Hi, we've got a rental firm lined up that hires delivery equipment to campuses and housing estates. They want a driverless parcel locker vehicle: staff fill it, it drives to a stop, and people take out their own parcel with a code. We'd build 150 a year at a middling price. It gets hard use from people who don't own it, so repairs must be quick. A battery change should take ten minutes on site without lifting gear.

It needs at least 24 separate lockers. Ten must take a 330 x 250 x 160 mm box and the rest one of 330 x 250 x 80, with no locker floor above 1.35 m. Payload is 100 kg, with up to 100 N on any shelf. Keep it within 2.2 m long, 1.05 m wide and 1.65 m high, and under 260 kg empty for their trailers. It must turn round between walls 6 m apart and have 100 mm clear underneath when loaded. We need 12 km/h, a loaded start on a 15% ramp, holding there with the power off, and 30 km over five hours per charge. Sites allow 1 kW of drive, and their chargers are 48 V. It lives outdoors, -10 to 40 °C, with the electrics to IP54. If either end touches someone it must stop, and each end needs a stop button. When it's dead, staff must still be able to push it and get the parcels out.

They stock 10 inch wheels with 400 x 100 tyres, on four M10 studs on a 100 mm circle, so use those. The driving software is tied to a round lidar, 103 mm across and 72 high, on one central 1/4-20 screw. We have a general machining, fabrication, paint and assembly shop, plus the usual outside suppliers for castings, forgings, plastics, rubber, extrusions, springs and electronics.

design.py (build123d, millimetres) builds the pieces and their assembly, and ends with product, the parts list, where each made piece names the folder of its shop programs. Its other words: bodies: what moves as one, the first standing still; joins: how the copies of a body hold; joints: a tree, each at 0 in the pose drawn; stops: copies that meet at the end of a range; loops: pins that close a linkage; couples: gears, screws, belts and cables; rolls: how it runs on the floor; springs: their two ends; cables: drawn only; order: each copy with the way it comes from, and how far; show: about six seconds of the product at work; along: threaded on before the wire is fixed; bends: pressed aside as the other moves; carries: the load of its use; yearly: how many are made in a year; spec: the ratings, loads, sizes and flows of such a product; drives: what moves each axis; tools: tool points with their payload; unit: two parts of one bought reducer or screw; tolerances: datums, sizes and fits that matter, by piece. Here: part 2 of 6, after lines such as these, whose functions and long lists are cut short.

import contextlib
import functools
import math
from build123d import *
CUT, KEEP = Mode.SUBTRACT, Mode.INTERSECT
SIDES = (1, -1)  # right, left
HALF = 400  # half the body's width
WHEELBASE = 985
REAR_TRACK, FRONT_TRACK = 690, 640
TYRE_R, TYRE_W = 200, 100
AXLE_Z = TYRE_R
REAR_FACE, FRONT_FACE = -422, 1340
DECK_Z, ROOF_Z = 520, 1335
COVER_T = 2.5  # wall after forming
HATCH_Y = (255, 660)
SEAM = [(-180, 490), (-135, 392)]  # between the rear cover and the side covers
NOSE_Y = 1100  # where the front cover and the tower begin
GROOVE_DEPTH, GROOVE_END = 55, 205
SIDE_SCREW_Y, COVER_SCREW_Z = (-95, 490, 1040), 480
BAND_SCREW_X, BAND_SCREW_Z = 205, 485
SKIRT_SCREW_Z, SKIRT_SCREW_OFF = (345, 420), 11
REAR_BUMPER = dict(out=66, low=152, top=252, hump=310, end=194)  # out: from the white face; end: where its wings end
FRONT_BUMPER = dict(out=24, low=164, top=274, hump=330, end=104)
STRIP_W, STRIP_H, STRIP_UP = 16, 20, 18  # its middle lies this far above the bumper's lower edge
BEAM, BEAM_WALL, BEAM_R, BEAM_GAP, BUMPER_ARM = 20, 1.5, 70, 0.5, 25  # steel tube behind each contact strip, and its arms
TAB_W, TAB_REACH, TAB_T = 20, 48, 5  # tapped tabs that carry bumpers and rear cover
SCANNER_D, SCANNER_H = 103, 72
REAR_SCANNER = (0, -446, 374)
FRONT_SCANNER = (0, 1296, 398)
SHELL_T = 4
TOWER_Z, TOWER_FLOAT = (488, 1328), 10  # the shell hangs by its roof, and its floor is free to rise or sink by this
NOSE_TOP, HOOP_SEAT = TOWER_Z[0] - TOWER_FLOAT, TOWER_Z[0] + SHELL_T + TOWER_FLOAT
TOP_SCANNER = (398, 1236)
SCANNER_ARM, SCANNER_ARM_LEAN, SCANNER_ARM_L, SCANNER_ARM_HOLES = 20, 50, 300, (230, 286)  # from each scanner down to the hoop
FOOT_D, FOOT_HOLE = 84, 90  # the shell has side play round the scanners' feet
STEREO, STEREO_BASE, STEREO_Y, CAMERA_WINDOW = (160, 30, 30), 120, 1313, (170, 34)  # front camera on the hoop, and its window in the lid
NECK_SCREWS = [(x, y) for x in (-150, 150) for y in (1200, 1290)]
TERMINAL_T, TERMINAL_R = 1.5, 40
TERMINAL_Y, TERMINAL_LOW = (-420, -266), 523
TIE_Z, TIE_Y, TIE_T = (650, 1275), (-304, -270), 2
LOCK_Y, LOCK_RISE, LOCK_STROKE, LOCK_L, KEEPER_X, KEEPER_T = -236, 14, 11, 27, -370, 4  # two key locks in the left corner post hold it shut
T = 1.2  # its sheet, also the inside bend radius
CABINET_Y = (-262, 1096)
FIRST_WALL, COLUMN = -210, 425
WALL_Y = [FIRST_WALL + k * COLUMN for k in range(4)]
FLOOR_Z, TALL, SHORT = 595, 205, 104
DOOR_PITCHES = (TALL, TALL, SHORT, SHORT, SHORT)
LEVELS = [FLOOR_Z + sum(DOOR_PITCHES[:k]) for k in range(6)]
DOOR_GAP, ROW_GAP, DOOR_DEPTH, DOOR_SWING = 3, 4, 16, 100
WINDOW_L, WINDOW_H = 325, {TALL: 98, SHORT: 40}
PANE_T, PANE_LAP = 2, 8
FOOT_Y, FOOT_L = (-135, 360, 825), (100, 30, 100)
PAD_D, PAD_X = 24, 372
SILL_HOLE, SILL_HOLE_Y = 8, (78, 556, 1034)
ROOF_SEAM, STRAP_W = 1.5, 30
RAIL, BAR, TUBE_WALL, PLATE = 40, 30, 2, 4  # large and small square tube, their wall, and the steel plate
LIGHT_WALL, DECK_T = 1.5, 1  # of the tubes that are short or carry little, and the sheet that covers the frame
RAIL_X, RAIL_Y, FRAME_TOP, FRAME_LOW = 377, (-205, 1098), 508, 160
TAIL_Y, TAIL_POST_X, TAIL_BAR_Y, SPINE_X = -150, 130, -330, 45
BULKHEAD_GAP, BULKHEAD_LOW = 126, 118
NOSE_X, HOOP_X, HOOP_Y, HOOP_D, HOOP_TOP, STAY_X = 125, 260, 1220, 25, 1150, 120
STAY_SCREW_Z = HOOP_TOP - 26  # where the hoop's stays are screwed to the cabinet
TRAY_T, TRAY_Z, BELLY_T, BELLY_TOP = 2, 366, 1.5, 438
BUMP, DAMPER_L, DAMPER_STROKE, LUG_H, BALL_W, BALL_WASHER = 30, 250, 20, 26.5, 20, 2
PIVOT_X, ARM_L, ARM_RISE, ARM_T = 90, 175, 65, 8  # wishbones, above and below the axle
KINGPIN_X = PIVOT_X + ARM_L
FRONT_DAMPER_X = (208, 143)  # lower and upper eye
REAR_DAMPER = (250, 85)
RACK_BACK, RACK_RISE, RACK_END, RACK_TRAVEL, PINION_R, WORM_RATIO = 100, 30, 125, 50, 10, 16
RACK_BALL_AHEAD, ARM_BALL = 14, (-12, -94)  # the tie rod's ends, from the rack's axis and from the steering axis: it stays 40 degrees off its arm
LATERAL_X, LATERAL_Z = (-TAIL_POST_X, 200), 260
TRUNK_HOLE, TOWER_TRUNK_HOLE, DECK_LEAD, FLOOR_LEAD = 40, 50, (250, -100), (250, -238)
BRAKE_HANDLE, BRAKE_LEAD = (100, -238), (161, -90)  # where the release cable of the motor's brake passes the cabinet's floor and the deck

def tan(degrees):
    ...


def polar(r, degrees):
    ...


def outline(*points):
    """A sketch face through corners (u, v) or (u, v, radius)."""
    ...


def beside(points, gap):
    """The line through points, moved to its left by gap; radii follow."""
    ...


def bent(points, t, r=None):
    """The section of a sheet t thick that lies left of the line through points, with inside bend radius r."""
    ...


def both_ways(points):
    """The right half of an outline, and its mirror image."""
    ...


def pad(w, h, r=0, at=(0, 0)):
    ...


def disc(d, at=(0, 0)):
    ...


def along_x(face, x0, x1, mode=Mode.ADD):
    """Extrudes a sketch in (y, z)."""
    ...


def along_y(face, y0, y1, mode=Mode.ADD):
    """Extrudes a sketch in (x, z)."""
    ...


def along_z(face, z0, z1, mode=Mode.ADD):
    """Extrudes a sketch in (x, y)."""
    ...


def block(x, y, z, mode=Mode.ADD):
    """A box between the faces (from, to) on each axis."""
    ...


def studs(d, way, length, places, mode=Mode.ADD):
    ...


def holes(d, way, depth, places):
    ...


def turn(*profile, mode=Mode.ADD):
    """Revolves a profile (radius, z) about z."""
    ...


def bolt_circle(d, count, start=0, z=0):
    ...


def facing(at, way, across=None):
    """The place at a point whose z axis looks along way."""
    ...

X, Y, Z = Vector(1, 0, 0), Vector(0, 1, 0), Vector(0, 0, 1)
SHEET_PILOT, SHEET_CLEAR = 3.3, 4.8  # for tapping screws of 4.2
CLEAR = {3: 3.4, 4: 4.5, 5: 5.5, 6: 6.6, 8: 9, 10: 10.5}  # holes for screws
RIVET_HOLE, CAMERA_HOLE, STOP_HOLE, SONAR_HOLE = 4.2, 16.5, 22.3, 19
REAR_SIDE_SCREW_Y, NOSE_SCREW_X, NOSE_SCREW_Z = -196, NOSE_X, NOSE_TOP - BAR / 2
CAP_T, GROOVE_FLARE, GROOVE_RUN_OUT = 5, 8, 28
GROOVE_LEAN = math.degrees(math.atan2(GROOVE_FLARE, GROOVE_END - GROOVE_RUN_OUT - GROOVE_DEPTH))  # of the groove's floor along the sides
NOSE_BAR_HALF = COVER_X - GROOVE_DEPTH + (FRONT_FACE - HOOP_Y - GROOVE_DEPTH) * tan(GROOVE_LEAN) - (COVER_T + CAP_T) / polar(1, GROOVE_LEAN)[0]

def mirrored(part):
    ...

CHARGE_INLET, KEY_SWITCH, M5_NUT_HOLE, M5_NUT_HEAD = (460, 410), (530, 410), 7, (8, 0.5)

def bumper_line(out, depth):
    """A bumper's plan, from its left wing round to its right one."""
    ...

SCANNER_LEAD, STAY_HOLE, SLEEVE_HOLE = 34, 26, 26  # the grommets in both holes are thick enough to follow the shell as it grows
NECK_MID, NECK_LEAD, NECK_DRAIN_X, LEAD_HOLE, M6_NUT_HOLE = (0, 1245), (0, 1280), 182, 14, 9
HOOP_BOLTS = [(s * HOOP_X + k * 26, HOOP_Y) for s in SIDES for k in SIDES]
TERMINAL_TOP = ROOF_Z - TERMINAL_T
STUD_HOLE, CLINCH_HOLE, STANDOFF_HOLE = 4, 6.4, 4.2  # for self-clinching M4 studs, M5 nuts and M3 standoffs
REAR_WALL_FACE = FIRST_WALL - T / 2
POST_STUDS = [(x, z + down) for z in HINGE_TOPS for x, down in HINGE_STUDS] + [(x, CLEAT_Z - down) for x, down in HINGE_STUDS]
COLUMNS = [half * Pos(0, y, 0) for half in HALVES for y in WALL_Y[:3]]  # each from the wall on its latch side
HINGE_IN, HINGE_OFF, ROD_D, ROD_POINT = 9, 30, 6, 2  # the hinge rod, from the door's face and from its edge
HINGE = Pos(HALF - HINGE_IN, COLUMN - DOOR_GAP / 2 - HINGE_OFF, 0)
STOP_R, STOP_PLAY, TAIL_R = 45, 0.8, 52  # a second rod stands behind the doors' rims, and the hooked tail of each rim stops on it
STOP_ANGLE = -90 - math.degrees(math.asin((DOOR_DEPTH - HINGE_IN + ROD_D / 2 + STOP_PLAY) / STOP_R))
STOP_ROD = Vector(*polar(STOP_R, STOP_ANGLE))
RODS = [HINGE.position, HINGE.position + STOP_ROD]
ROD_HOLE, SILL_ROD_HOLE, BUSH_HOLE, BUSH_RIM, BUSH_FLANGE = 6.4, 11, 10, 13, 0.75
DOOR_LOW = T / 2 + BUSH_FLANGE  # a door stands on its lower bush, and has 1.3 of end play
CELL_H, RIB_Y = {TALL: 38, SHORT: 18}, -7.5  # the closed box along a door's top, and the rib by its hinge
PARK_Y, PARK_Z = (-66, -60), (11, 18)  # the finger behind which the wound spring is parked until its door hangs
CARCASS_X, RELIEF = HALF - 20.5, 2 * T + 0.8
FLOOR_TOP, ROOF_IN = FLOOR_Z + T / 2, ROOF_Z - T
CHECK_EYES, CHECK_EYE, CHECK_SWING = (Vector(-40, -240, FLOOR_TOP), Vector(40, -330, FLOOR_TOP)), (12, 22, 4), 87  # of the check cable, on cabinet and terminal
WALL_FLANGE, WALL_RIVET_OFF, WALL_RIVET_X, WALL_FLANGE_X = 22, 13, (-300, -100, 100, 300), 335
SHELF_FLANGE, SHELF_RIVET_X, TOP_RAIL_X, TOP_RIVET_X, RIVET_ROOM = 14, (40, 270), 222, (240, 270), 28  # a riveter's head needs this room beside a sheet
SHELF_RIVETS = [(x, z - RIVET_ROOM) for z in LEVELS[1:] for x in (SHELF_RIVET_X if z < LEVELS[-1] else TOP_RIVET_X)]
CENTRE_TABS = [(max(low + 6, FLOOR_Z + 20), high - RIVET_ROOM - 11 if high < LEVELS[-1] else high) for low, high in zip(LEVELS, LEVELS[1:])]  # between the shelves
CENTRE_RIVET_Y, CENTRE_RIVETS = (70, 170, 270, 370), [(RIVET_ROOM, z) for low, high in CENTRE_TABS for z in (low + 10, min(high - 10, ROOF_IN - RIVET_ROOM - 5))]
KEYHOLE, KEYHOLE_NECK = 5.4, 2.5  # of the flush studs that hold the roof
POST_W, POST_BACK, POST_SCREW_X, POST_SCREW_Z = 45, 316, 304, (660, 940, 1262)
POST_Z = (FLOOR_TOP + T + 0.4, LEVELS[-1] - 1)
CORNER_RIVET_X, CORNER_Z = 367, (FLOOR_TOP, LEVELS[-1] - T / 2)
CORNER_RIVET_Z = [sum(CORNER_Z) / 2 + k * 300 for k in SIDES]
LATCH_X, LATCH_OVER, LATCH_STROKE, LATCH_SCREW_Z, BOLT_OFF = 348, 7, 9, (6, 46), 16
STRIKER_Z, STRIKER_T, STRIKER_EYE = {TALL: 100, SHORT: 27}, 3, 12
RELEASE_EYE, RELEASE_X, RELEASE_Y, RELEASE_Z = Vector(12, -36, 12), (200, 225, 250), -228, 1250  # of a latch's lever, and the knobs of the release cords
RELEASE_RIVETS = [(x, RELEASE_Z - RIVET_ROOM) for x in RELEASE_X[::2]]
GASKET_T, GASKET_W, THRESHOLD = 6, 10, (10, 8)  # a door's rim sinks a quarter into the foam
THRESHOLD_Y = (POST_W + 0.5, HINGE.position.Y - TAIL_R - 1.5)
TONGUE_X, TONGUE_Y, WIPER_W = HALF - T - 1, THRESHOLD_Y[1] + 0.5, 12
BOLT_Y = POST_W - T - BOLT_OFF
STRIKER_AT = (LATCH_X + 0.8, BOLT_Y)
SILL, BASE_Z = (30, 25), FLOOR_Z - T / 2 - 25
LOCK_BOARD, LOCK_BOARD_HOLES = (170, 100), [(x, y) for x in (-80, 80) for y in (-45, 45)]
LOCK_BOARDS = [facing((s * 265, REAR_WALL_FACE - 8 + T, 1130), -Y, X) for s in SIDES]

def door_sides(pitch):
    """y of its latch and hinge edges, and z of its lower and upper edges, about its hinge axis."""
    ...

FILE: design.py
def door_tail():
    """A gusset behind a rim. When the door is open, the stop rod lies in the round of its hook."""
    back, edge, seat, r = HINGE_IN - DOOR_DEPTH, HINGE_OFF - T - 0.4, STOP_ANGLE - DOOR_SWING, ROD_D / 2 + STOP_PLAY
    (c, s), root = polar(1, seat), r + T - STOP_R
    hook = [(TAIL_R, (edge - TAIL_R * s) / c, 3), (TAIL_R, STOP_PLAY, 1.5), (STOP_R + r, STOP_PLAY, 0), (STOP_R + r, -ROD_D / 2, r), (STOP_R - r, -ROD_D / 2, r), (STOP_R - r, 3, 4)]
    return outline((back + 1, edge), *((u * c - v * s, u * s + v * c, radius) for u, v, radius in hook), (back, root), (back + 1, root))


def door(pitch):
    """A pan of sheet about its hinge axis."""
    face, back = HINGE_IN, HINGE_IN - DOOR_DEPTH
    y0, y1, z0, z1 = door_sides(pitch)
    with BuildPart() as pan:
        along_z(bent([(back, y0), (face, y0), (face, y1), (back, y1)], T), z0 + RELIEF, z1 - RELIEF)
        along_y(bent([(back, z0), (face, z0), (face, z1), (back, z1)], T), y0 + RELIEF, y1 - RELIEF)
        for z in (z0, z1 - T):
            along_z(door_tail(), z, z + T)
        along_x(pad(WINDOW_L, WINDOW_H[pitch], WINDOW_H[pitch] / 2, ((y0 + y1) / 2, (z0 + z1) / 2)), 0, face, CUT)
        holes(BUSH_HOLE, Z, pitch, [(0, 0, 0)])
    return pan.part


def stiffener(pitch):
    """Welded into the pan, it closes a box along the top, which keeps the door from twisting; its rib ties the box to both bushes."""
    face, back = HINGE_IN - T, HINGE_IN - DOOR_DEPTH + 2
    y0, _, z0, z1 = door_sides(pitch)
    top, low, strip, sole = z1 - T, z1 - T - CELL_H[pitch], RIB_Y - 6.6, z0 + 2 * T + 0.1
    with BuildPart() as sheet:
        block((back, back + T), (y0 + T, RIB_Y - RELIEF), (low + RELIEF, top))
        along_y(bent([(back, low + 6), (back, low), (face, low)], T), y0 + RELIEF, strip - 1.5)
        along_z(bent([(face, RIB_Y), (back, RIB_Y), (back, strip)], T), sole, z1 - 2 * T - 0.1)
        (far, near), (arm, tip) = PARK_Y, PARK_Z
        along_x(outline((strip, sole), (strip, arm), (near, arm, 1), (near, tip, 2), (far, tip, 2), (far, sole, 1)), back, back + T)
        block((face - 3, face), (RIB_Y - 2 * T, RIB_Y + T), (sole, sole + 2.5), CUT)  # the spring's short leg passes here
    return sheet.part


def make_tall_stiffener():
    return stiffener(TALL)


def make_short_stiffener():
    return stiffener(SHORT)


def make_tall_door():
    return door(TALL)


def make_short_door():
    return door(SHORT)


def pane(pitch):
    h = WINDOW_H[pitch] + 2 * PANE_LAP
    with BuildPart() as glass:
        along_z(pad(WINDOW_L + 2 * PANE_LAP, h, h / 2), 0, PANE_T)
    return glass.part


def make_tall_window():
    return pane(TALL)


def make_short_window():
    return pane(SHORT)


def make_striker():
    """Welded into the door's corner; the latch's bolt drops through its eye."""
    edge, face, root = DOOR_GAP / 2 + T, HALF - T, HALF - DOOR_DEPTH + 2.5
    with BuildPart() as striker:
        along_z(outline((root, edge), (face - 1.5, edge), (face, edge + 1.5), (face, BOLT_Y + 10), (LATCH_X - 12, BOLT_Y + 10, 3), (LATCH_X - 12, BOLT_Y - 10, 3), (root, BOLT_Y - 10, 3)), 0, STRIKER_T)
        along_z(pad(STRIKER_EYE + 2, STRIKER_EYE + 2, 1, STRIKER_AT), 0, STRIKER_T, CUT)
    return striker.part


def make_striker_liner():
    """The bolt slides on it, so the solenoid frees a door that its foam or a parcel presses on."""
    with BuildPart() as liner:
        along_z(pad(STRIKER_EYE + 2, STRIKER_EYE + 2, 1), 0, STRIKER_T)
        along_z(pad(STRIKER_EYE + 4, STRIKER_EYE + 4, 1), STRIKER_T, STRIKER_T + 0.8)
        along_z(pad(STRIKER_EYE, STRIKER_EYE, 0.5), 0, STRIKER_T + 0.8, CUT)
    return liner.part


def bush(length):
    """Both mouths lead the pointed rod in."""
    r, end = ROD_D / 2 + 0.05, BUSH_FLANGE - length
    with BuildPart() as part:
        turn((r, 0), (r + 0.7, BUSH_FLANGE), (BUSH_RIM / 2, BUSH_FLANGE), (BUSH_RIM / 2, 0), (BUSH_HOLE / 2, 0), (BUSH_HOLE / 2, end + 0.4), (BUSH_HOLE / 2 - 0.15, end), (r + 0.4, end), (r, end + 0.7))
    return part.part


def make_door_bush():
    return bush(4)


def make_spring_bush():
    """It is the spring's arbor, and keeps the spring in its door."""
    return bush(18)


ROD_LOW = BASE_Z + 2  # it stands in the sill


def pointed_rod():
    with BuildPart() as rod:
        Cylinder(ROD_D / 2, ROOF_IN - 0.8 - ROD_LOW, align=(Align.CENTER, Align.CENTER, Align.MIN))
        chamfer(rod.edges().filter_by(GeomType.CIRCLE), ROD_POINT)
    return rod.part


def make_hinge_rod():
    return pointed_rod()


def make_stop_rod():
    return pointed_rod()


SPRING_WIRE, SPRING_R, SPRING_COILS, SPRING_PITCH, SPRING_LEGS, SPRING_PRELOAD = 1.2, 6, 8, 1.25, (22, 70), 130
SPRING_Z = DOOR_LOW + T + 1.5
_reach = math.hypot(SPRING_R, SPRING_LEGS[0])
SPRING_HEADINGS = (  # of the leg on the door and of the leg on the stop rod
    math.degrees(math.asin((HINGE_IN - T - SPRING_WIRE / 2) / _reach) - math.asin(SPRING_R / _reach)) - 90,
    math.degrees(math.atan2(STOP_ROD.Y, STOP_ROD.X) + math.asin((SPRING_R + SPRING_WIRE / 2 + ROD_D / 2) / STOP_ROD.length)),
)
SPRING_ROOTS = (Vector(*polar(SPRING_R, SPRING_HEADINGS[0] + 90), SPRING_Z), Vector(*polar(SPRING_R, SPRING_HEADINGS[1] - 90), SPRING_Z + SPRING_PITCH * (SPRING_COILS + (SPRING_HEADINGS[1] - SPRING_HEADINGS[0] + 180) / 360)))
SPRING_TIPS = [root + Vector(*polar(leg, heading)) for root, leg, heading in zip(SPRING_ROOTS, SPRING_LEGS, SPRING_HEADINGS)]
SPRING_SEATS = (SPRING_TIPS[0], STOP_ROD + Vector(*polar((ROD_D + SPRING_WIRE) / 2, SPRING_HEADINGS[1] + 90), SPRING_ROOTS[1].Z))  # where its legs bear


def make_door_spring():
    """A close-wound torsion spring on a door's lower bush; its coils are drawn as a ring."""
    r, (low, high) = SPRING_WIRE / 2 + 0.02, SPRING_ROOTS
    with BuildPart() as spring:
        turn((SPRING_R - r, low.Z - 0.3), (SPRING_R, low.Z - r), (SPRING_R + r, low.Z - 0.3), (SPRING_R + r, high.Z + 0.3), (SPRING_R, high.Z + r), (SPRING_R - r, high.Z + 0.3))
        for root, tip in zip(SPRING_ROOTS, SPRING_TIPS):
            studs(SPRING_WIRE, tip - root, (tip - root).length, [root])
    return spring.part


def make_latch_case():
    """A solenoid latch; its flange lies on y = 0 and its bolt points down."""
    with BuildPart() as case:
        block((-14, 14), (-28, 0), (0, 54))
        along_y(pad(42, 54, 3, (0, 27)), -1.2, 0)
        block((-7.2, 7.2), (-BOLT_OFF - 7.2, -BOLT_OFF + 7.2), (2, 23 + LATCH_STROKE), CUT)
        block((-5.1, 5.1), (-BOLT_OFF - 5.1, -BOLT_OFF + 5.1), (0, 2), CUT)
        block((2.8, 7.2), (-28, -BOLT_OFF), (RELEASE_EYE.Z - 0.2, RELEASE_EYE.Z + 2.2 + LATCH_STROKE), CUT)
        holes(4, -Y, 7, [(0, 0, z) for z in LATCH_SCREW_Z])
    return case.part


def make_latch_bolt():
    with BuildPart() as bolt:
        along_y(outline((-5, -10), (-4, -10), (5, -1), (5, 2), (-5, 2)), -BOLT_OFF - 5, -BOLT_OFF + 5)  # bevelled toward the door
        block((-7, 7), (-BOLT_OFF - 7, -BOLT_OFF + 7), (2, 23))
        x, y, z = RELEASE_EYE  # a lever, by which the release cord lifts it
        along_z(outline((3, -BOLT_OFF), (3, y - 3), (x + 3, y - 3), (x + 3, y + 3), (7, y + 3), (7, -BOLT_OFF)), z, z + 2)
        holes(2, Z, 2, [RELEASE_EYE])
    return bolt.part


def make_release_bracket():
    """On the rear wall, about the middle one of its three knobs."""
    wall, half = REAR_WALL_FACE - RELEASE_Y, RELEASE_X[2] - RELEASE_X[1] + 10
    with BuildPart() as bracket:
        along_x(bent([(wall, -RIVET_ROOM - 8), (wall, 0), (-10, 0)], T), -half, half)
        holes(6.2, -Z, T, [(x - RELEASE_X[1], 0, 0) for x in RELEASE_X])
        holes(RIVET_HOLE, -Y, T, [(x - RELEASE_X[1], wall, z - RELEASE_Z) for x, z in RELEASE_RIVETS])
    return bracket.part


def make_release_knob():  # its ferrule and its knob are drawn as one
    with BuildPart() as knob:
        turn((0, -22), (8, -22, 2), (8, -16, 2), (3, -13), (3, -4), (4.5, -4), (4.5, -T), (3, -T), (3, 0.1), (3.5, 0.1), (2.8, 3), (2.8, 6), (0, 6))
        block((-0.75, 0.75), (-5, 5), (-4, 6), CUT)  # slit, so that its barbs give
    return knob.part


def make_release_handle():  # its body and its handle are drawn as one
    """Held up, it keeps the motor's brake off, so that a dead vehicle can be pushed. Let go, it springs back, and the brake sets."""
    with BuildPart() as part:
        turn((0, -9), (8, -9), (8, 0), (11, 0), (11, 4), (7, 4), (7, 40), (4, 40), (4, 62), (0, 62))
        along_y(pad(56, 14, 6, (0, 66)), -7, 7)
    return part.part


def make_latch_post():
    with BuildPart() as post:
        along_z(bent([(CARCASS_X, 1.5), (CARCASS_X, POST_W), (POST_BACK, POST_W), (POST_BACK, 1.5 * T), (POST_SCREW_X - 9, 1.5 * T)], T), *POST_Z)
        for z in (level + STRIKER_Z[pitch] for level, pitch in zip(LEVELS, DOOR_PITCHES)):
            along_x(pad(26, 8, 1, (BOLT_Y - 2, z + STRIKER_T / 2 + 0.5)), CARCASS_X - T, CARCASS_X, CUT)
            holes(CLEAR[4], -Y, T, [(LATCH_X, POST_W, z + LATCH_OVER + up) for up in LATCH_SCREW_Z])
        holes(CLEAR[5], Y, 3, [(POST_SCREW_X, 0, z) for z in POST_SCREW_Z])
    return post.part


def foam(x, y, z):
    with BuildPart() as tape:
        block(x, y, z)
    return tape.part


def make_post_gasket():
    return foam((CARCASS_X, CARCASS_X + GASKET_T), (T / 2, GASKET_W + T / 2), (FLOOR_TOP, LEVELS[-1] + 3.5))


def make_shelf_gasket():
    return foam((CARCASS_X, CARCASS_X + GASKET_T), (GASKET_W + T / 2, THRESHOLD_Y[1]), (3.5 - GASKET_W, 3.5))


def make_floor_gasket():
    return foam((CARCASS_X, CARCASS_X + GASKET_T), (GASKET_W + T / 2, THRESHOLD_Y[1]), (0, THRESHOLD[1]))


def make_hinge_gasket():
    """On the edge of a wall; the doors' hinge rims shut against its side."""
    return foam((CARCASS_X, CARCASS_X + GASKET_T), (COLUMN + T / 2 - 3, COLUMN + T / 2), (FLOOR_TOP + RELIEF, LEVELS[-1] - ROW_GAP))


WIPER_Y = (TONGUE_Y, HINGE.position.Y - BUSH_RIM / 2 - 0.5)


def make_tongue_wiper():
    """On the edge of a shelf's tongue, where the tails leave no room for foam: the rims of two doors slide over its flock."""
    with BuildPart() as wiper:
        block((TONGUE_X + 1 - WIPER_W, TONGUE_X + 1), WIPER_Y, (DOOR_LOW - ROW_GAP + 0.1, DOOR_LOW - 0.1))
        block((TONGUE_X - WIPER_W, TONGUE_X), WIPER_Y, (-T / 2, T / 2), CUT)
    return wiper.part


def make_floor_wiper():
    return foam((TONGUE_X - WIPER_W, TONGUE_X), WIPER_Y, (T / 2, DOOR_LOW - 0.1))


def make_corner_gasket():
    """Between a rear corner post and the terminal's edge."""
    return foam((-5, 5), (CABINET_Y[0] - 6, CABINET_Y[0]), (FLOOR_TOP, ROOF_Z - 6))


def make_terminal_seal():
    """An edge profile under the terminal's top; the roof presses into its bulb."""
    y = TERMINAL_Y[1]
    with BuildPart() as seal:
        along_x(outline((y - 8, ROOF_Z - 6), (y + 5, ROOF_Z - 6, 2), (y + 5, ROOF_Z), (y, ROOF_Z), (y, TERMINAL_TOP), (y - 8, TERMINAL_TOP)), TERMINAL_T - HALF, HALF - TERMINAL_T)
    return seal.part


def make_threshold():
    """A flat bar on the floor, which backs the lowest gasket."""
    with BuildPart() as bar:
        along_y(pad(*THRESHOLD), *THRESHOLD_Y)
    return bar.part


def shelf_body(back, rivets, by_the_post):
    """Flanges with ears to both walls, a lip at the front, and a tongue between two doors that carries the rods."""
    top, y0, y1 = T / 2, T / 2, COLUMN - T / 2
    notch, front = POST_SCREW_X - 10, CARCASS_X - RELIEF
    along_z(outline((back, y0 + RELIEF), *by_the_post, (front, TONGUE_Y), (TONGUE_X, TONGUE_Y, 2), (TONGUE_X, y1 - RELIEF, 2), (back, y1 - RELIEF)), -top, top)
    along_x(bent([(y0 + 8, top), (y0, top), (y0, -SHELF_FLANGE)], T), back, notch)
    along_x(bent([(y1, -SHELF_FLANGE), (y1, top), (y1 - 8, top)], T), back, front - 4)
    along_y(bent([(CARCASS_X, -12), (CARCASS_X, top), (front - 5, top)], T), POST_W + 0.5, TONGUE_Y - 1.5)
    for x in rivets:
        for y in (y0, y1 - T):
            along_y(outline((x - 8, -10), (x - 8, -RIVET_ROOM - 8, 7), (x + 8, -RIVET_ROOM - 8, 7), (x + 8, -10)), y, y + T)
    holes(RIVET_HOLE, Y, COLUMN, [(x, 0, -RIVET_ROOM) for x in rivets])
    holes(ROD_HOLE, Z, 2 * T, [p - Z * T for p in RODS])


def make_shelf():
    back, notch = 0.8 + RELIEF, POST_SCREW_X - 10
    with BuildPart() as shelf:
        shelf_body(back, SHELF_RIVET_X, [(notch, T / 2 + RELIEF), (notch, POST_W + 0.5, 1), (CARCASS_X - RELIEF, POST_W + 0.5)])
        along_y(bent([(back + 5, T / 2), (0.8, T / 2), (0.8, -12)], T), T / 2 + RELIEF, COLUMN - T / 2 - RELIEF)
    return shelf.part


def make_top_rail():
    """Over a column's top door. Its back lip shuts the harness off from the locker, and it takes the sheath of the release cord."""
    edge = T / 2 + RELIEF
    with BuildPart() as rail:
        shelf_body(TOP_RAIL_X + RELIEF, TOP_RIVET_X, [(LATCH_X - 18, edge), (LATCH_X - 18, 16, 2), (LATCH_X + 4, 16, 2), (LATCH_X + 4, edge), (CARCASS_X - RELIEF, edge)])
        along_y(bent([(TOP_RAIL_X, 15), (TOP_RAIL_X, -T / 2), (TOP_RAIL_X + 8, -T / 2)], T), edge, COLUMN - edge)
        holes(2.5, Z, 2 * T, [(LATCH_X + RELEASE_EYE.X, POST_W - T + RELEASE_EYE.Y, -T)])
    return rail.part


def wall(post_sides, end):
    """A cross wall; the roof's studs slide into the notches of its top flange, and the latch harness passes its upper corners."""
    low, top, strap = FLOOR_TOP + RELIEF, ROOF_IN - RELIEF, STRAP_W / 2 + 2
    with BuildPart() as sheet:
        along_y(outline(*both_ways([(CARCASS_X, low), (CARCASS_X, top - 16), (WALL_FLANGE_X, top - 16, 3), (WALL_FLANGE_X, top)])), -T / 2, T / 2)
        along_x(bent([(-WALL_FLANGE, ROOF_IN - T), (-T / 2, ROOF_IN - T), (-T / 2, FLOOR_TOP), (WALL_FLANGE, FLOOR_TOP)], T), -WALL_FLANGE_X, WALL_FLANGE_X)
        block((-strap, strap), (-WALL_FLANGE, T), (top, ROOF_IN), CUT)
        wide = CLEAR[4] if end == "rear" else KEYHOLE_NECK + 0.5
        for x in WALL_RIVET_X:
            notch = [(wide / 2 + 2, -WALL_FLANGE), (wide / 2, 4 - WALL_FLANGE), (wide / 2, wide / 2 - WALL_RIVET_OFF, wide / 2 - 0.1)]
            along_z(Pos(x, 0) * outline(*both_ways(notch)), ROOF_IN - T, ROOF_IN, CUT)
        holes(RIVET_HOLE, Z, T, [(x, WALL_RIVET_OFF, FLOOR_TOP) for x in WALL_RIVET_X])
        through = lambda d, places: holes(d, Y, 2 * T, [(x, -T, z) for x, z in places])
        through(RIVET_HOLE, [(s * x, z) for s in SIDES for x, z in SHELF_RIVETS + [(CORNER_RIVET_X, z) for z in CORNER_RIVET_Z if end]] + CENTRE_RIVETS)
        through(CLINCH_HOLE, [(s * POST_SCREW_X, z) for s in post_sides for z in POST_SCREW_Z])
        if end == "front":
            through(CLINCH_HOLE, [(s * STAY_X, STAY_SCREW_Z) for s in SIDES])
        if end == "rear":
            through(STUD_HOLE, POST_STUDS)
            through(RIVET_HOLE, [(s * x, z) for s in SIDES for x, z in RELEASE_RIVETS])
            through(STANDOFF_HOLE, [(p.X, p.Z) for board in LOCK_BOARDS for p in ((board * Pos(*h)).position for h in LOCK_BOARD_HOLES)])
    return sheet.part


def make_rear_wall():
    return wall([1], "rear")


def make_inner_wall():
    return wall(SIDES, None)


def make_front_wall():
    return wall([-1], "front")


def make_centre_wall():
    """The cabinet's shear web fore and aft: it is riveted to the floor, and over its whole height to both cross walls."""
    y0, y1, low, top, reach = T / 2, COLUMN - T / 2, FLOOR_TOP + RELIEF, ROOF_IN - T, RIVET_ROOM + 8
    with BuildPart() as sheet:
        block((-T / 2, T / 2), (y0 + RELIEF, y1 - RELIEF), (low, top - RELIEF))
        along_y(bent([(12, top), (-T / 2, top), (-T / 2, FLOOR_TOP), (reach, FLOOR_TOP)], T), WALL_FLANGE + 1, y1 - RELIEF)
        for tab in CENTRE_TABS:
            along_z(bent([(reach, y1), (-T / 2, y1), (-T / 2, y0), (reach, y0)], T), *tab)
        holes(RIVET_HOLE, Z, T, [(RIVET_ROOM, y, FLOOR_TOP) for y in CENTRE_RIVET_Y])
        holes(RIVET_HOLE, Y, COLUMN, [(x, 0, z) for x, z in CENTRE_RIVETS])
    return sheet.part


def rod_places(z):
    return [(column * Pos(p.X, p.Y, z)).position for column in COLUMNS for p in RODS]


def wall_rivets(z):
    return [(x, y + WALL_RIVET_OFF, z) for y in WALL_Y for x in WALL_RIVET_X]


def centre_rivets(z):
    return [(RIVET_ROOM, wall + y, z) for wall in WALL_Y[:3] for y in CENTRE_RIVET_Y]


def roof_studs(walls, side):
    return [(x, y - WALL_RIVET_OFF, ROOF_Z) for y in walls for x in WALL_RIVET_X if x * side > 0]


def make_cabinet_floor():
    with BuildPart() as floor:
        along_z(pad(2 * HALF - 1, CABINET_Y[1] - CABINET_Y[0], 2, (0, sum(CABINET_Y) / 2)), 0, T)
        holes(ROD_HOLE, Z, T, rod_places(0))
        holes(RIVET_HOLE, Z, T, wall_rivets(0) + centre_rivets(0))
        for d, (x, y, *_) in ((TRUNK_HOLE, FLOOR_LEAD), (CAMERA_HOLE, BRAKE_HANDLE), (CLEAR[5], CHECK_EYES[0])):
            holes(d, Z, T, [(x, y, 0)])
    return floor.part


def make_roof():
    """The right half; its folded edge is the rail over the doors. It slides onto the walls, and its only nuts are behind the locked terminal."""
    with BuildPart() as sheet:
        along_y(bent([(HALF, CORNER_Z[1]), (HALF, ROOF_Z), (ROOF_SEAM / 2, ROOF_Z)], T), *CABINET_Y)
        holes(STUD_HOLE, -Z, T, roof_studs(WALL_Y[:1], 1))
        holes(KEYHOLE, -Z, T, roof_studs(WALL_Y[1:], 1))
    return sheet.part


def make_left_roof():
    return mirrored(make_roof())


def make_roof_strap():
    return flat(pad(STRAP_W, CABINET_Y[1] - CABINET_Y[0] - 4, 2, (0, sum(CABINET_Y) / 2)), T)


def make_keyhole_stud():
    """Its head is flush with z = 0."""
    with BuildPart() as part:
        turn((0, 0), (KEYHOLE / 2, 0), (KEYHOLE / 2, T), (KEYHOLE_NECK / 2, T), (KEYHOLE_NECK / 2, 2 * T + 0.2), (2.4, 2 * T + 0.2), (2.4, 2 * T + 1.2), (1.6, 2 * T + 1.9), (0, 2 * T + 1.9))
    return part.part


def corner_post(width):
    """A channel about its own middle height, with one leg on the end wall at y = 0."""
    h = (CORNER_Z[1] - CORNER_Z[0]) / 2
    with BuildPart() as post:
        along_z(bent([(CORNER_RIVET_X - 10, 0), (HALF, 0), (HALF, width), (HALF - 14, width)], T), -h, h)
        holes(RIVET_HOLE, Y, T, [(CORNER_RIVET_X, 0, z - sum(CORNER_Z) / 2) for z in CORNER_RIVET_Z])
    return post.part


def make_rear_corner_post():
    return corner_post(REAR_WALL_FACE - CABINET_Y[0])


def make_lock_post():
    with BuildPart() as post:
        add(make_rear_corner_post())
        holes(CAMERA_HOLE, -X, T, [(HALF, REAR_WALL_FACE - LOCK_Y, z + LOCK_RISE - sum(CORNER_Z) / 2) for z in TIE_Z])
    return post.part


def make_front_corner_post():
    return corner_post(CABINET_Y[1] - WALL_Y[3] - T / 2)


def tube(w, h, wall, length, *drills):
    """A sawn box tube along z from 0, w along x. Each drill is (d, way, depth, places)."""
    with BuildPart() as part:
        along_z(pad(w, h, 1.5 * wall), 0, length)
        along_z(pad(w - 2 * wall, h - 2 * wall, 0.5 * wall), 0, length, CUT)
        for drill in drills:
            holes(*drill)
    return part.part


SILL_WALL, FOOT_TUBE, FOOT_WALL, RIVET_NUT_HOLE, RIVET_NUT_HEAD = 2, 40, 3, 13, 2
ALONG_X, ALONG_Y = Plane((0, 0, 0), (0, 1, 0), (1, 0, 0)).location, Plane((0, 0, 0), (-1, 0, 0), (0, 1, 0)).location  # a tube lies with its y up


def sill(side):
    """The rods of its doors stand in it. Only the floor and the shelves locate them: its own holes leave 2.5 all round for the pull of the welds."""
    start, middle = CABINET_Y[0], HALF - SILL[0] / 2
    rods = [(side * middle - p.X, SILL[1] / 2, p.Y - start) for p in rod_places(0) if p.X * side > 0]
    drains = [(-side * SILL[0] / 2, -1, y - start) for y in SILL_HOLE_Y]
    return tube(*SILL, SILL_WALL, CABINET_Y[1] - start, (SILL_ROD_HOLE, -Y, 3, rods), (SILL_HOLE, side * X, 3, drains))


def make_sill():
    return sill(1)


def make_left_sill():
    return sill(-1)


def make_base_member():
    half = HALF - SILL[0]
    return tube(25, SILL[1], SILL_WALL, 2 * half, (RIVET_HOLE, -Y, 3, [(0, SILL[1] / 2, half + x) for x in WALL_RIVET_X]))


def foot(length):
    return tube(FOOT_TUBE, FOOT_TUBE, FOOT_WALL, length, (RIVET_NUT_HOLE, Y, 4, [(0, -FOOT_TUBE / 2, length / 2)]))


def make_long_foot():
    return foot(FOOT_L[0])


def make_short_foot():
    return foot(FOOT_L[1])


# ======== Wheels ========
# Wheel pieces have z pointing outward from the wheel's middle plane.

RIM_SEAT, RIM_LIP, RIM_HALF, SPOKES, STUD_CIRCLE, PILOT_D = 127, 137.5, 45, 8, 100, 52  # a 10 inch rim
HUB_FACE, RIM_PAD, WHEEL_TURN, VALVE_AT = 15, 14, 57, 135
SEAT_ANGLE, RIM_CONE, NUT_CONE, NUT_DEPTH = 60, (11, 20), (12, 21), 19  # cone seats of the wheel nuts: their small and large diameters
STUD_SEAT, STUD_L = 10.5, 32  # splined studs M10 x 1.25, pressed into the hub from behind
WHEEL_CENTRES = [(s * track / 2, y, AXLE_Z) for y, track in ((0, REAR_TRACK), (WHEELBASE, FRONT_TRACK)) for s in SIDES]
AXLE_ENDS = [facing(c, X * math.copysign(1, c[0]), Y) for c in WHEEL_CENTRES]  # x forward
WHEELS = [end * Rot(0, 0, WHEEL_TURN) for end in AXLE_ENDS]


def make_tyre():
    half, seat = TYRE_W / 2, RIM_HALF - 5
    skin = [(RIM_SEAT, seat), (RIM_LIP + 0.5, seat), (150, half, 14), (TYRE_R - 16, half, 30), (TYRE_R, half - 14, 22), (TYRE_R, 0)]
    room = [(RIM_SEAT, seat - 8), (RIM_LIP, seat - 8), (152, half - 6), (TYRE_R - 22, half - 6), (TYRE_R - 10, half - 20)]
    flip = lambda points: [(p[0], -p[1], *p[2:]) for p in points[::-1]]
    with BuildPart() as tyre:
        turn(*skin[:-1], *flip(skin[:-1]), *flip(room)[::-1], *room[::-1])
        for z in (-16, 0, 16):
            turn((TYRE_R - 4, z - 2), (TYRE_R + 1, z - 2.5), (TYRE_R + 1, z + 2.5), (TYRE_R - 4, z + 2), mode=CUT)
        notch = Solid.extrude(Plane.XZ.offset(-2.5) * outline((TYRE_R + 1, 22), (TYRE_R + 1, half + 1), (TYRE_R - 24, half + 1), (TYRE_R - 6, 32)), (0, -5, 0))
        add([Rot(a, 0, 0) * Rot(0, 0, k * 12) * notch for a in (0, 180) for k in range(30)], mode=CUT)
    return tyre.part


def make_rim():
    seat, top = RIM_HALF - 5, HUB_FACE + RIM_PAD
    side = [(114, 10), (RIM_SEAT, 20), (RIM_SEAT, seat), (RIM_LIP, seat), (RIM_LIP, RIM_HALF, 2), (RIM_SEAT - 4, RIM_HALF, 4), (RIM_SEAT - 4, 22), (110, 12)]
    with BuildPart() as rim:
        turn(*side, *((p[0], -p[1], *p[2:]) for p in side[::-1]))
        turn((PILOT_D / 2 + 0.1, HUB_FACE), (64, HUB_FACE), (64, top, 3), (35, top), (31, top + 11), (PILOT_D / 2 + 0.1, top + 11))
        with BuildPart(mode=Mode.PRIVATE) as spoke:
            along_y(outline((58, HUB_FACE + 2), (RIM_SEAT - 2, 25), (RIM_SEAT - 2, RIM_HALF - 3), (85, RIM_HALF - 5, 60), (58, top - 1)), -11, 11)
            chamfer([e for e in spoke.edges() if abs(e.center().Y) > 10 and e.center().Z > top + 2 and e.center().X < RIM_SEAT - 3], 3)
        add([Rot(0, 0, (k + 0.5) * 360 / SPOKES) * spoke.part for k in range(SPOKES)])
        valve, lean = Vector(*polar(RIM_SEAT - 4, VALVE_AT), 21), Vector(*polar(-1, VALVE_AT), 0.6).normalized()
        for d, start, length in ((9, 2, 12), (6, 14, 10), (8, 24, 9)):  # the valve's rubber foot, its stem and its cap
            studs(d, lean, length, [valve + lean * start])
        holes(RIM_CONE[0], Z, RIM_PAD + 1, bolt_circle(STUD_CIRCLE, 4, 0, HUB_FACE))  # four M10 on a circle of 100
        small, large = RIM_CONE[0] / 2, RIM_CONE[1] / 2
        add([Solid.make_cone(large, small, (large - small) / tan(SEAT_ANGLE / 2), Plane(p, z_dir=-Z)) for p in bolt_circle(STUD_CIRCLE, 4, 0, top)], mode=CUT)
    return rim.part


def make_wheel_cap():
    r = PILOT_D / 2 + 0.1
    with BuildPart() as cap:
        turn((r - 2, 0), (r, 0), (r, 10), (r + 1, 10), (r + 1, 14, 2), (0, 15), (0, 13), (r - 2, 12))
    return cap.part


# ======== Frame: all ========

RAIL_Z, RAIL_IN, BAR_TOP_Z = FRAME_TOP - RAIL / 2, RAIL_X - RAIL / 2, FRAME_TOP - BAR / 2
BULKHEAD_Y = (WHEELBASE - BULKHEAD_GAP / 2 - PLATE, WHEELBASE + BULKHEAD_GAP / 2 + PLATE)  # outer faces
CROSS_Y = (TAIL_Y, REAR_DAMPER[1], BULKHEAD_Y[0] - BAR / 2, BULKHEAD_Y[1] + BAR / 2)
BAY_Y, BAY_FLOOR = (HATCH_Y[0] + RAIL / 2, HATCH_Y[1] - RAIL / 2), FRAME_LOW + BAR
SIDE_BAR_X = RAIL_X + (RAIL - BAR) / 2

BELLY_SCREW_Y, LOCK_SCREW_Y, WALL_SCREW_Z, DECK_SCREW_X = (320, 595), (400, 515), BELLY_TOP - 14, 300
LINER_X, LINER_SCREW_X, LINER_RAIL_Y, LINER_DROP = (190, 393), (205, 285), (-100, 100), 36
M6_NUT_HEAD, BEAM_IN, FRONT_ARM_X = 1.5, COVER_T + BEAM_GAP + BEAM, 80
REAR_BEAM = (REAR_FACE - REAR_BUMPER["out"] + BEAM_IN, REAR_BUMPER["low"] + STRIP_UP)  # y of its inner face, z of its middle
FRONT_BEAM = (FRONT_FACE + FRONT_BUMPER["out"] - BEAM_IN, FRONT_BUMPER["low"] + STRIP_UP)
TAIL_LOW, TAIL_END, NOSE_END = REAR_BEAM[1] - BAR / 2, REAR_FACE + COVER_T + CAP_T, FRONT_FACE - GROOVE_DEPTH - COVER_T - CAP_T
WISHBONE_Z = (AXLE_Z - ARM_RISE, AXLE_Z + ARM_RISE)
FRONT_EYES = [Vector(FRONT_DAMPER_X[0], WHEELBASE, WISHBONE_Z[0] + ARM_T / 2 + LUG_H)]
FRONT_EYES.append(Vector(FRONT_DAMPER_X[1], WHEELBASE, FRONT_EYES[0].Z + math.sqrt(DAMPER_L**2 - (FRONT_DAMPER_X[0] - FRONT_DAMPER_X[1]) ** 2)))
SEAT_Z = AXLE_Z - 25  # where the axle lies on its arms
REAR_EYES = [Vector(*REAR_DAMPER, SEAT_Z + LUG_H + k * DAMPER_L) for k in (0, 1)]
REAR_PIVOT = Vector(0, HATCH_Y[0], BAY_FLOOR + LUG_H)
LATERAL_HALF = BALL_W / 2 + BALL_WASHER  # each ball of the lateral rod stands on a washer, which keeps its narrow collar out of the soft pad or lug
LATERAL_Y = TAIL_Y + BAR / 2 + PLATE + LATERAL_HALF
RACK = Vector(0, WHEELBASE - RACK_BACK, AXLE_Z + RACK_RISE)
TIE_ROD_ENDS = (RACK + (RACK_END, RACK_BALL_AHEAD, 0), Vector(KINGPIN_X + ARM_BALL[0], WHEELBASE + ARM_BALL[1], RACK.Z))
BRACKET_T, FOOT_T, SCANNER_FOAM = 3, 4, 6
STAY_END = NOSE_Y + SHELL_T + 2.5 + BRACKET_T
CRUSH_SLEEVE = {10: (16, 11), 8: (14, 9)}  # welded through a tube, so that a bolt doesn't crush it
RACK_FEET = [(x, z) for x in (-50, 50) for z in (-30, 30)]


def bar(length, *drills):
    return tube(BAR, BAR, TUBE_WALL, length, *drills)


def light_bar(length):
    return tube(BAR, BAR, LIGHT_WALL, length)


def rail(side):
    screws = [(-side * RAIL / 2, COVER_SCREW_Z - RAIL_Z, y - RAIL_Y[0]) for y in (REAR_SIDE_SCREW_Y, *SIDE_SCREW_Y)]
    bolts = [(side * (RAIL_X - PAD_X), RAIL / 2, y - RAIL_Y[0]) for y in FOOT_Y]
    liner = [(0, -RAIL / 2, y - RAIL_Y[0]) for y in LINER_RAIL_Y]
    return tube(RAIL, RAIL, TUBE_WALL, RAIL_Y[1] - RAIL_Y[0], (SHEET_PILOT, side * X, 3, screws), (SHEET_PILOT, Y, 3, liner), (CRUSH_SLEEVE[10][0], -Y, RAIL, bolts))


def make_right_rail():
    return rail(1)


def make_left_rail():
    return rail(-1)


def make_cross_member():
    liners = [(0, -BAR / 2, RAIL_IN + s * x) for s in SIDES for x in LINER_SCREW_X]
    return bar(2 * RAIL_IN, (SHEET_PILOT, -Y, BAR, [(0, BAR / 2, RAIL_IN + s * DECK_SCREW_X) for s in SIDES]), (SHEET_PILOT, Y, 3, liners))


def make_low_cross_member():
    return bar(2 * RAIL_IN)


def make_bay_post():
    """Its +x face carries the skirts, and either face beside it a wall of the belly plate."""
    skirts = [(RAIL / 2, k * SKIRT_SCREW_OFF, z - FRAME_LOW) for k in SIDES for z in SKIRT_SCREW_Z]
    return tube(RAIL, RAIL, LIGHT_WALL, FRAME_TOP - RAIL - FRAME_LOW, (M5_NUT_HOLE, -X, 3, skirts), (SHEET_PILOT, Y, RAIL, [(0, -RAIL / 2, WALL_SCREW_Z - FRAME_LOW)]))


def make_side_bar():
    on_top = lambda places: [(0, BAR / 2, y - BAY_Y[0]) for y in places]
    return bar(BAY_Y[1] - BAY_Y[0], (SHEET_PILOT, -Y, 3, on_top(BELLY_SCREW_Y)), (M6_NUT_HOLE, -Y, 3, on_top(LOCK_SCREW_Y)))


def make_tail_post():
    return bar(FRAME_TOP - BAR - TAIL_LOW, (CRUSH_SLEEVE[10][0], Y, BAR, [(0, -BAR / 2, LATERAL_Z - TAIL_LOW)]))


def make_rear_bumper_arm():
    return tube(BUMPER_ARM, BUMPER_ARM, BEAM_WALL, TAIL_Y - BAR / 2 - REAR_BEAM[0])


def make_front_bumper_arm():
    return tube(BUMPER_ARM, BUMPER_ARM, BEAM_WALL, FRONT_BEAM[0] - BULKHEAD_Y[1])


def beam_line(out, low, end, **_):
    """The corners of a bumper beam's middle line."""
    return [Vector(*p[:2], low + STRIP_UP) for p in beside(bumper_line(out, end - 10), BEAM_IN - BEAM / 2)]


def bumper_beam(sizes):
    """It backs the contact strip over its whole length, round both corners."""
    line = beam_line(**sizes)
    with BuildPart() as beam:
        with BuildLine() as path:
            FilletPolyline(*line, radius=BEAM_R)
        with BuildSketch(Plane(line[0], x_dir=Z, z_dir=line[1] - line[0])):
            RectangleRounded(BEAM, BEAM, 1.5 * BEAM_WALL)
            RectangleRounded(BEAM - 2 * BEAM_WALL, BEAM - 2 * BEAM_WALL, 0.5 * BEAM_WALL, mode=CUT)
        sweep(path=path.line)
    return beam.part


def make_bumper_beam():
    return bumper_beam(REAR_BUMPER)


def make_front_bumper_beam():
    return bumper_beam(FRONT_BUMPER)


def make_cover_tab():
    """About its M5 thread."""
    half = TAB_W / 2
    return flat(outline((-half, -TAB_REACH), (half, -TAB_REACH), (half, half, 5), (-half, half, 5)), TAB_T, (5, [(0, 0)]))


TOW_EYE, TOW_EYE_Y = (26, 24, 22), 1295  # its hole, and how far that lies under the bumper's arm and above the eye's edge


def make_tow_eye():
    d, up, down = TOW_EYE
    return flat(outline(*both_ways([(down - 4, -down, down - 2), (down + 12, up)])), PLATE, (d, [(0, 0)]))


def make_tail_arm():
    return light_bar(TAIL_Y - BAR / 2 - TAIL_END)


def make_tail_bar():
    return light_bar(2 * BAND_SCREW_X - BAR)


def make_spine():
    return light_bar(BULKHEAD_Y[0] - HATCH_Y[1] + BAR / 2)


def make_bulkhead_strut():
    return light_bar(BULKHEAD_GAP)


def make_nose_arm():
    return light_bar(HOOP_Y - BAR / 2 - BULKHEAD_Y[1])


def make_nose_bar():
    """Its ends are mitred to lie on the floor of the front cover's groove."""
    length = 2 * NOSE_BAR_HALF
    with BuildPart() as part:
        add(Pos(0, 0, -5) * light_bar(length + 10))
        split(bisect_by=Plane((0, 0, 0), z_dir=(-tan(GROOVE_LEAN), 0, 1)))
        split(bisect_by=Plane((0, 0, length), z_dir=(-tan(GROOVE_LEAN), 0, -1)))
        holes(CRUSH_SLEEVE[8][0], -Y, BAR, [(0, BAR / 2, NOSE_BAR_HALF + x) for x, _ in HOOP_BOLTS])
    return part.part


def make_nose_stub():
    return light_bar(NOSE_END - HOOP_Y - BAR / 2)


def make_rail_sleeve():
    return ring(*CRUSH_SLEEVE[10], RAIL)


def make_post_sleeve():
    return ring(*CRUSH_SLEEVE[10], BAR)


def make_nose_sleeve():
    """It stands through the tower's floor, which slides on it in a grommet, so that the hoop is bolted steel on steel."""
    return ring(*CRUSH_SLEEVE[8], BAR + HOOP_SEAT - NOSE_TOP)


def make_crank_tube():
    """It leads a hand crank from the front cover to the worm of the steering gear."""
    return ring(*CRANK_TUBE, FRONT_FACE - 10 - BULKHEAD_Y[0])


def make_hoop_stay():
    return light_bar(HOOP_Y - HOOP_D / 2 - STAY_END)


def flat(shape, t, *bores):
    """A plate from z = 0 to t. Each bore is (d, places)."""
    with BuildPart() as plate:
        along_z(shape, 0, t)
        for d, places in bores:
            holes(d, Z, t, [(*p[:2], 0) for p in places])
    return plate.part


def make_tube_cap():
    return flat(pad(BAR, BAR, 3), CAP_T, (5, [(0, 0)]))  # tapped M5


def make_lateral_pad():
    return flat(disc(24), PLATE, (CLEAR[10], [(0, 0)]))


def make_lug():
    return flat(outline((-22, -LUG_H), (22, -LUG_H), (11.5, 14, 13), (-11.5, 14, 13)), PLATE, (CLEAR[10], [(0, 0)]))


def make_bulkhead():
    """It carries the inner pivots of the wishbones, the bridges of the dampers and the rack; a socket reaches the dampers' bolts through it."""
    eye, edge, side = FRONT_EYES[1], PIVOT_X + 18, FRONT_EYES[1].X + RAIL / 2 + 4
    shape = outline(*both_ways([(edge, BULKHEAD_LOW, 16), (edge, WISHBONE_Z[1] + 30, 60), (side, eye.Z - 25, 30), (side, FRAME_TOP - 3, 4)]))
    window = outline(*both_ways([(70, CRANK.Z + 20, 12), (108, eye.Z, 20), (96, FRAME_TOP - BAR - 8, 16)]))
    pivots = [(s * PIVOT_X, z) for s in SIDES for z in WISHBONE_Z]
    return flat((shape - window).face(), PLATE, (8.2, pivots), (CLEAR[8], [(x, RACK.Z + z) for x, z in RACK_FEET]), (60, [(0, RACK.Z - 10)]), (CRANK_TUBE[0], [(CRANK.X, CRANK.Z)]), (26, [(s * eye.X, eye.Z) for s in SIDES]))


def make_damper_bridge():
    """It spans the bulkheads, and carries the two lugs of a front damper."""
    return tube(RAIL, RAIL, TUBE_WALL, BULKHEAD_GAP)


def scanner_bracket(back, rise, t=BRACKET_T, window=True):
    """A steel angle about the scanner's foot, which hangs from a bar that lies back along y."""
    with BuildPart() as bracket:
        along_x(bent([(-30, -t), (back, -t), (back, rise)], t), -46, 46)
        holes(6.6, -Z, t, [(0, 0, 0)])
        holes(12, -Z, t, [(0, SCANNER_LEAD, 0)])
        if window:
            along_y(pad(44, rise - 44, 8, (0, rise / 2 - 8)), back - t, back, CUT)
    return bracket.part


def make_rear_scanner_bracket():
    """It reaches far out into the pod, so it is of thicker plate and has no window."""
    return scanner_bracket(TAIL_BAR_Y - BAR / 2 - REAR_SCANNER[1], BAND_SCREW_Z + 8 - REAR_SCANNER[2], PLATE, window=False)


def make_front_scanner_bracket():
    return scanner_bracket(FRONT_SCANNER[1] - HOOP_Y - BAR / 2, NOSE_SCREW_Z + 8 - FRONT_SCANNER[2])


def make_scanner_foot():
    """The scanner's lead lies in its notch."""
    return flat((disc(FOOT_D) - pad(24, 12, 5.9, (-SCANNER_LEAD - 6, 0))).face(), FOOT_T, (6.6, [(0, 0)]))


HOOP_PAD, SCANNER_ARM_Y = (24, 76, 10), HOOP_Y + HOOP_D / 2 + 10
EAR, EAR_T, COMPUTER_EARS = 9, 3, (-70, 70)  # from a unit's case to its screws; the computer has two at each end


def make_scanner_arm():
    """Solid bar along z; its start is mitred to lie under the scanner's foot."""
    with BuildPart() as arm:
        along_z(pad(SCANNER_ARM, SCANNER_ARM), -SCANNER_ARM, SCANNER_ARM_L)
        split(bisect_by=Plane((0, 0, 0), z_dir=(tan(90 - SCANNER_ARM_LEAN), 0, 1)))
        holes(CLEAR[6], Y, SCANNER_ARM, [(0, -SCANNER_ARM / 2, z) for z in SCANNER_ARM_HOLES])
    return arm.part


def make_hoop_pad():
    """It is welded across a corner of the hoop, and then tapped M6 for a scanner's arm."""
    off = (SCANNER_ARM_HOLES[1] - SCANNER_ARM_HOLES[0]) / 2
    return flat(pad(*HOOP_PAD[:2], 4), HOOP_PAD[2], (6, [(0, s * off) for s in SIDES]))


BEARER_X, BEARER_SET = (135, 345), 3


def make_roof_bearer():
    """It shares the screws of a scanner's arm, and carries the shell's roof right beside that scanner, so heat and moulding scatter don't reach the gasket.
    Its slots let the roof be set to the thickness of the foot under the scanner."""
    y, top, (neck_x, neck_y) = SCANNER_ARM_Y + SCANNER_ARM, TOWER_Z[1] - SHELL_T, NECK_SCREWS[-1]
    upper, lower = screws = [Vector(TOP_SCANNER[0], TOWER_Z[1]) - polar(far, SCANNER_ARM_LEAN) for far in SCANNER_ARM_HOLES]
    (x0, x1), root = BEARER_X, top - 16
    with BuildPart() as bearer:
        along_x(bent([(neck_y + 14, top), (y, top), (y, root)], TRAY_T), x0, x1)
        along_y(outline((x0, root), (lower.X - 16, lower.Y - 16, 8), (lower.X + 16, lower.Y - 16, 8), (upper.X + 20, upper.Y - 8, 30), (x1, root)), y, y + TRAY_T)
        along_y(outline((x0 + 32, root - 12, 8), (lower.X + 12, upper.Y - 5, 12), (x1 - 36, root - 12, 8)), y, y + TRAY_T, CUT)
        for p in screws:
            along_y(pad(CLEAR[6], CLEAR[6] + 2 * BEARER_SET, CLEAR[6] / 2, (p.X, p.Y)), y, y + TRAY_T, CUT)
        holes(10, -Z, TRAY_T, [(neck_x, neck_y, top)])
    return bearer.part


def make_left_roof_bearer():
    return mirrored(make_roof_bearer())


INERTIAL_UNIT, INERTIAL_RISE = (60, 60, 24), 28


def make_inertial_seat():
    """About the middle between its two M5 threads. It is welded to the hoop's crown and stands on the camera's shelf."""
    x, low = INERTIAL_UNIT[0] / 2 + EAR, -INERTIAL_RISE - HOOP_D / 2
    return flat(outline(*both_ways([(28, low), (x + 9, -8, 10), (x + 9, 10, 5)])), TAB_T, (5, [(s * x, 0) for s in SIDES]))


STEREO_SCREWS = [(s * 25, STEREO_Y) for s in SIDES]


def make_camera_shelf():
    """About the middle between the stereo camera's screws."""
    ends = (HOOP_Y - HOOP_D / 2 - STEREO_Y, 10)
    return flat(pad(70, ends[1] - ends[0], 5, (0, sum(ends) / 2)), BRACKET_T, (CLEAR[4], [(x, 0) for x, _ in STEREO_SCREWS]))


def make_scanner_gasket():
    """Scanner and tower squeeze it to the thickness of the foot."""
    return ring(SCANNER_D, SCANNER_D - 12, SCANNER_FOAM)


PANEL_Z, PANEL_LIP = ((668, 808), (880, 1080)), 25  # two channels across the hoop carry the electronics
PANEL_SCREWS = [(s * HOOP_X, z) for s in SIDES for z in (685, 790, 900, 1050)]
HOOP_NUT_HEAD = (12, 1)  # the panels lie on these heads
HOOP_LOW, HOOP_R, HOOP_WALL = HOOP_SEAT + PLATE, 75, 1.5


def make_hoop():
    with BuildPart() as hoop:
        with BuildLine(Plane.XZ) as path:
            FilletPolyline((HOOP_X, HOOP_LOW), (HOOP_X, HOOP_TOP), (-HOOP_X, HOOP_TOP), (-HOOP_X, HOOP_LOW), radius=HOOP_R)
        with BuildSketch(Plane((HOOP_X, 0, HOOP_LOW))):
            Circle(HOOP_D / 2)
            Circle(HOOP_D / 2 - HOOP_WALL, mode=CUT)
        sweep(path=path.line)
        holes(M5_NUT_HOLE, -Y, 4, [(x, HOOP_D / 2, z) for x, z in PANEL_SCREWS])
    return hoop.part


def make_hoop_foot():
    return flat(pad(78, 36, 5), PLATE, (CLEAR[8], [(x - HOOP_X, 0) for x, _ in HOOP_BOLTS[:2]]), (10, [(0, 0)]))


def make_stay_flange():
    drop = HOOP_TOP - STAY_SCREW_Z
    return flat(pad(BAR + 6, drop + 30, 4, (0, 3 - drop / 2)), BRACKET_T, (CLEAR[5], [(0, -drop)]))


TIE_SPACER = (12, 6, STAY_END - BRACKET_T - WALL_Y[3] - T / 2)  # it passes the shell in a grommet, so the screw clamps metal only


def make_tie_spacer():
    return ring(*TIE_SPACER)


def make_cabinet_pad():
    return ring(PAD_D, CLEAR[10], BASE_Z - FOOT_TUBE - RIVET_NUT_HEAD - FRAME_TOP)


def make_deck():
    shape = pad(2 * PAD_X - 4, NOSE_Y - SEAM[0][0] - 10, 6, (0, (NOSE_Y + SEAM[0][0]) / 2)) - [disc(PAD_D + 4, (s * PAD_X, y)) for s in SIDES for y in FOOT_Y]
    return flat(shape.face(), DECK_T, (SHEET_CLEAR, [(s * DECK_SCREW_X, y) for s in SIDES for y in CROSS_Y]), (TRUNK_HOLE, [DECK_LEAD]), (LEAD_HOLE, [BRAKE_LEAD]))


BATTERY, BATTERY_SCREW_X, BATTERY_SCREW_UP, BAY_MID, TRAY_X = (480, 310, 150), 190, 17, sum(BAY_Y) / 2, RAIL_X + 18
# Units on the power tray and on the tower's panels: length, width, height, and place.
TRAY_UNITS = {
    "Tray plug": (252, 28, 28, -226, BAY_MID),
    "Motor controller": (170, 130, 55, -90, 373),
    "Contactor": (70, 56, 60, 110, 350),
    "Main fuse": (80, 36, 36, -140, 475),
    "Branch fuse": (60, 30, 28, 300, 335),
    "Service switch": (70, 60, 50, 325, 470),
    "Steering converter": (140, 76, 38, 50, 484),
    "Converter 24 V": (140, 76, 38, -115, 569),
    "Converter 12 V": (110, 76, 34, 55, 569),
    "Steering driver": (90, 66, 30, 215, 484),
    "Safety relay": (120, 46, 60, 222, 580),
}
CROSSWISE = ("Tray plug", "Service switch")  # they are turned to face the dock and the hatch
PANEL_UNITS = {
    "Driving computer": (240, 180, 60, 90, 980),
    "Modem": (90, 70, 26, -150, 1000),
    "Fuse box": (110, 60, 36, -150, 740),
    "Brake reservoir": (44, 70, 44, 212, 720),
}
UNIT_SIZES = TRAY_UNITS | PANEL_UNITS
CONTROLLER_BOARD, CONTROLLER_HOLES, CONTROLLER_AT = (150, 100), [(x, y) for x in (-70, 70) for y in (-45, 45)], (92, 745)
CONTROLLER_SOCKETS = {name: (20 * k - 50, -38) for k, name in enumerate(("can", "sonars", "tail lamps", "headlamps", "bar lamps", "supply"))} | {"computer": (0, 38)}
BRAKE_UNIT, BRAKE_AT = (230, 56, 60), Pos(0, HATCH_Y[1] + BAR / 2 + TAB_REACH, BAY_FLOOR - 5)  # on the frame, so that no hose goes to a drawer


def unit_place(name):
    return Pos(*UNIT_SIZES[name][3:]) * Rot(0, 0, -90 * (name in CROSSWISE))


def unit_screws(units):
    rows = lambda name: COMPUTER_EARS if name == "Driving computer" else (0,)
    return [tuple((unit_place(name) * Pos(k * (l / 2 + EAR), y)).position)[:2] for name, (l, *_) in units.items() for k in SIDES for y in rows(name)]


# The battery's tray runs out 650 to the right between two grooved rails, which hold it down, until its tail meets the runners.
# The power tray runs in a second pair above it. Both plug into a dock at the left end as they go home, so no lead hangs on either.
BELLY_PLAY = 4  # to the posts
BELLY_HALF, TRAY_HALF, TRAY_LIP, TRAY_PLAY, TRAY_TAIL = (BAY_Y[1] - BAY_Y[0]) / 2 - BELLY_PLAY, BATTERY[1] / 2 + TRAY_T, 28, 1, -372
RUNNER, RUNNER_X, RUNNER_SCREW_X, TRAY_WINDOW_X = (20, 12), (280, TRAY_X), (300, 345), (-255, -90, 75, 240)
TRAY_RAIL, RAIL_GROOVE, RAIL_JAW, RAIL_SCREW_X = (15, 23), (10.5, 3), 12, (-340, -60, 290, 340)  # no head lies behind the rear axle's pivot
TRAY_FLOOR = BAY_FLOOR + BELLY_T + RUNNER[1]
POWER_X, POWER_RAIL_SCREW_X, RAIL_MID = (-BATTERY[0] / 2, 384), (-280, -95, 95, 280), BELLY_HALF - BELLY_T - TRAY_RAIL[0] / 2
RAIL_SCREW_UP = TRAY_LIP - RAIL_JAW / 2
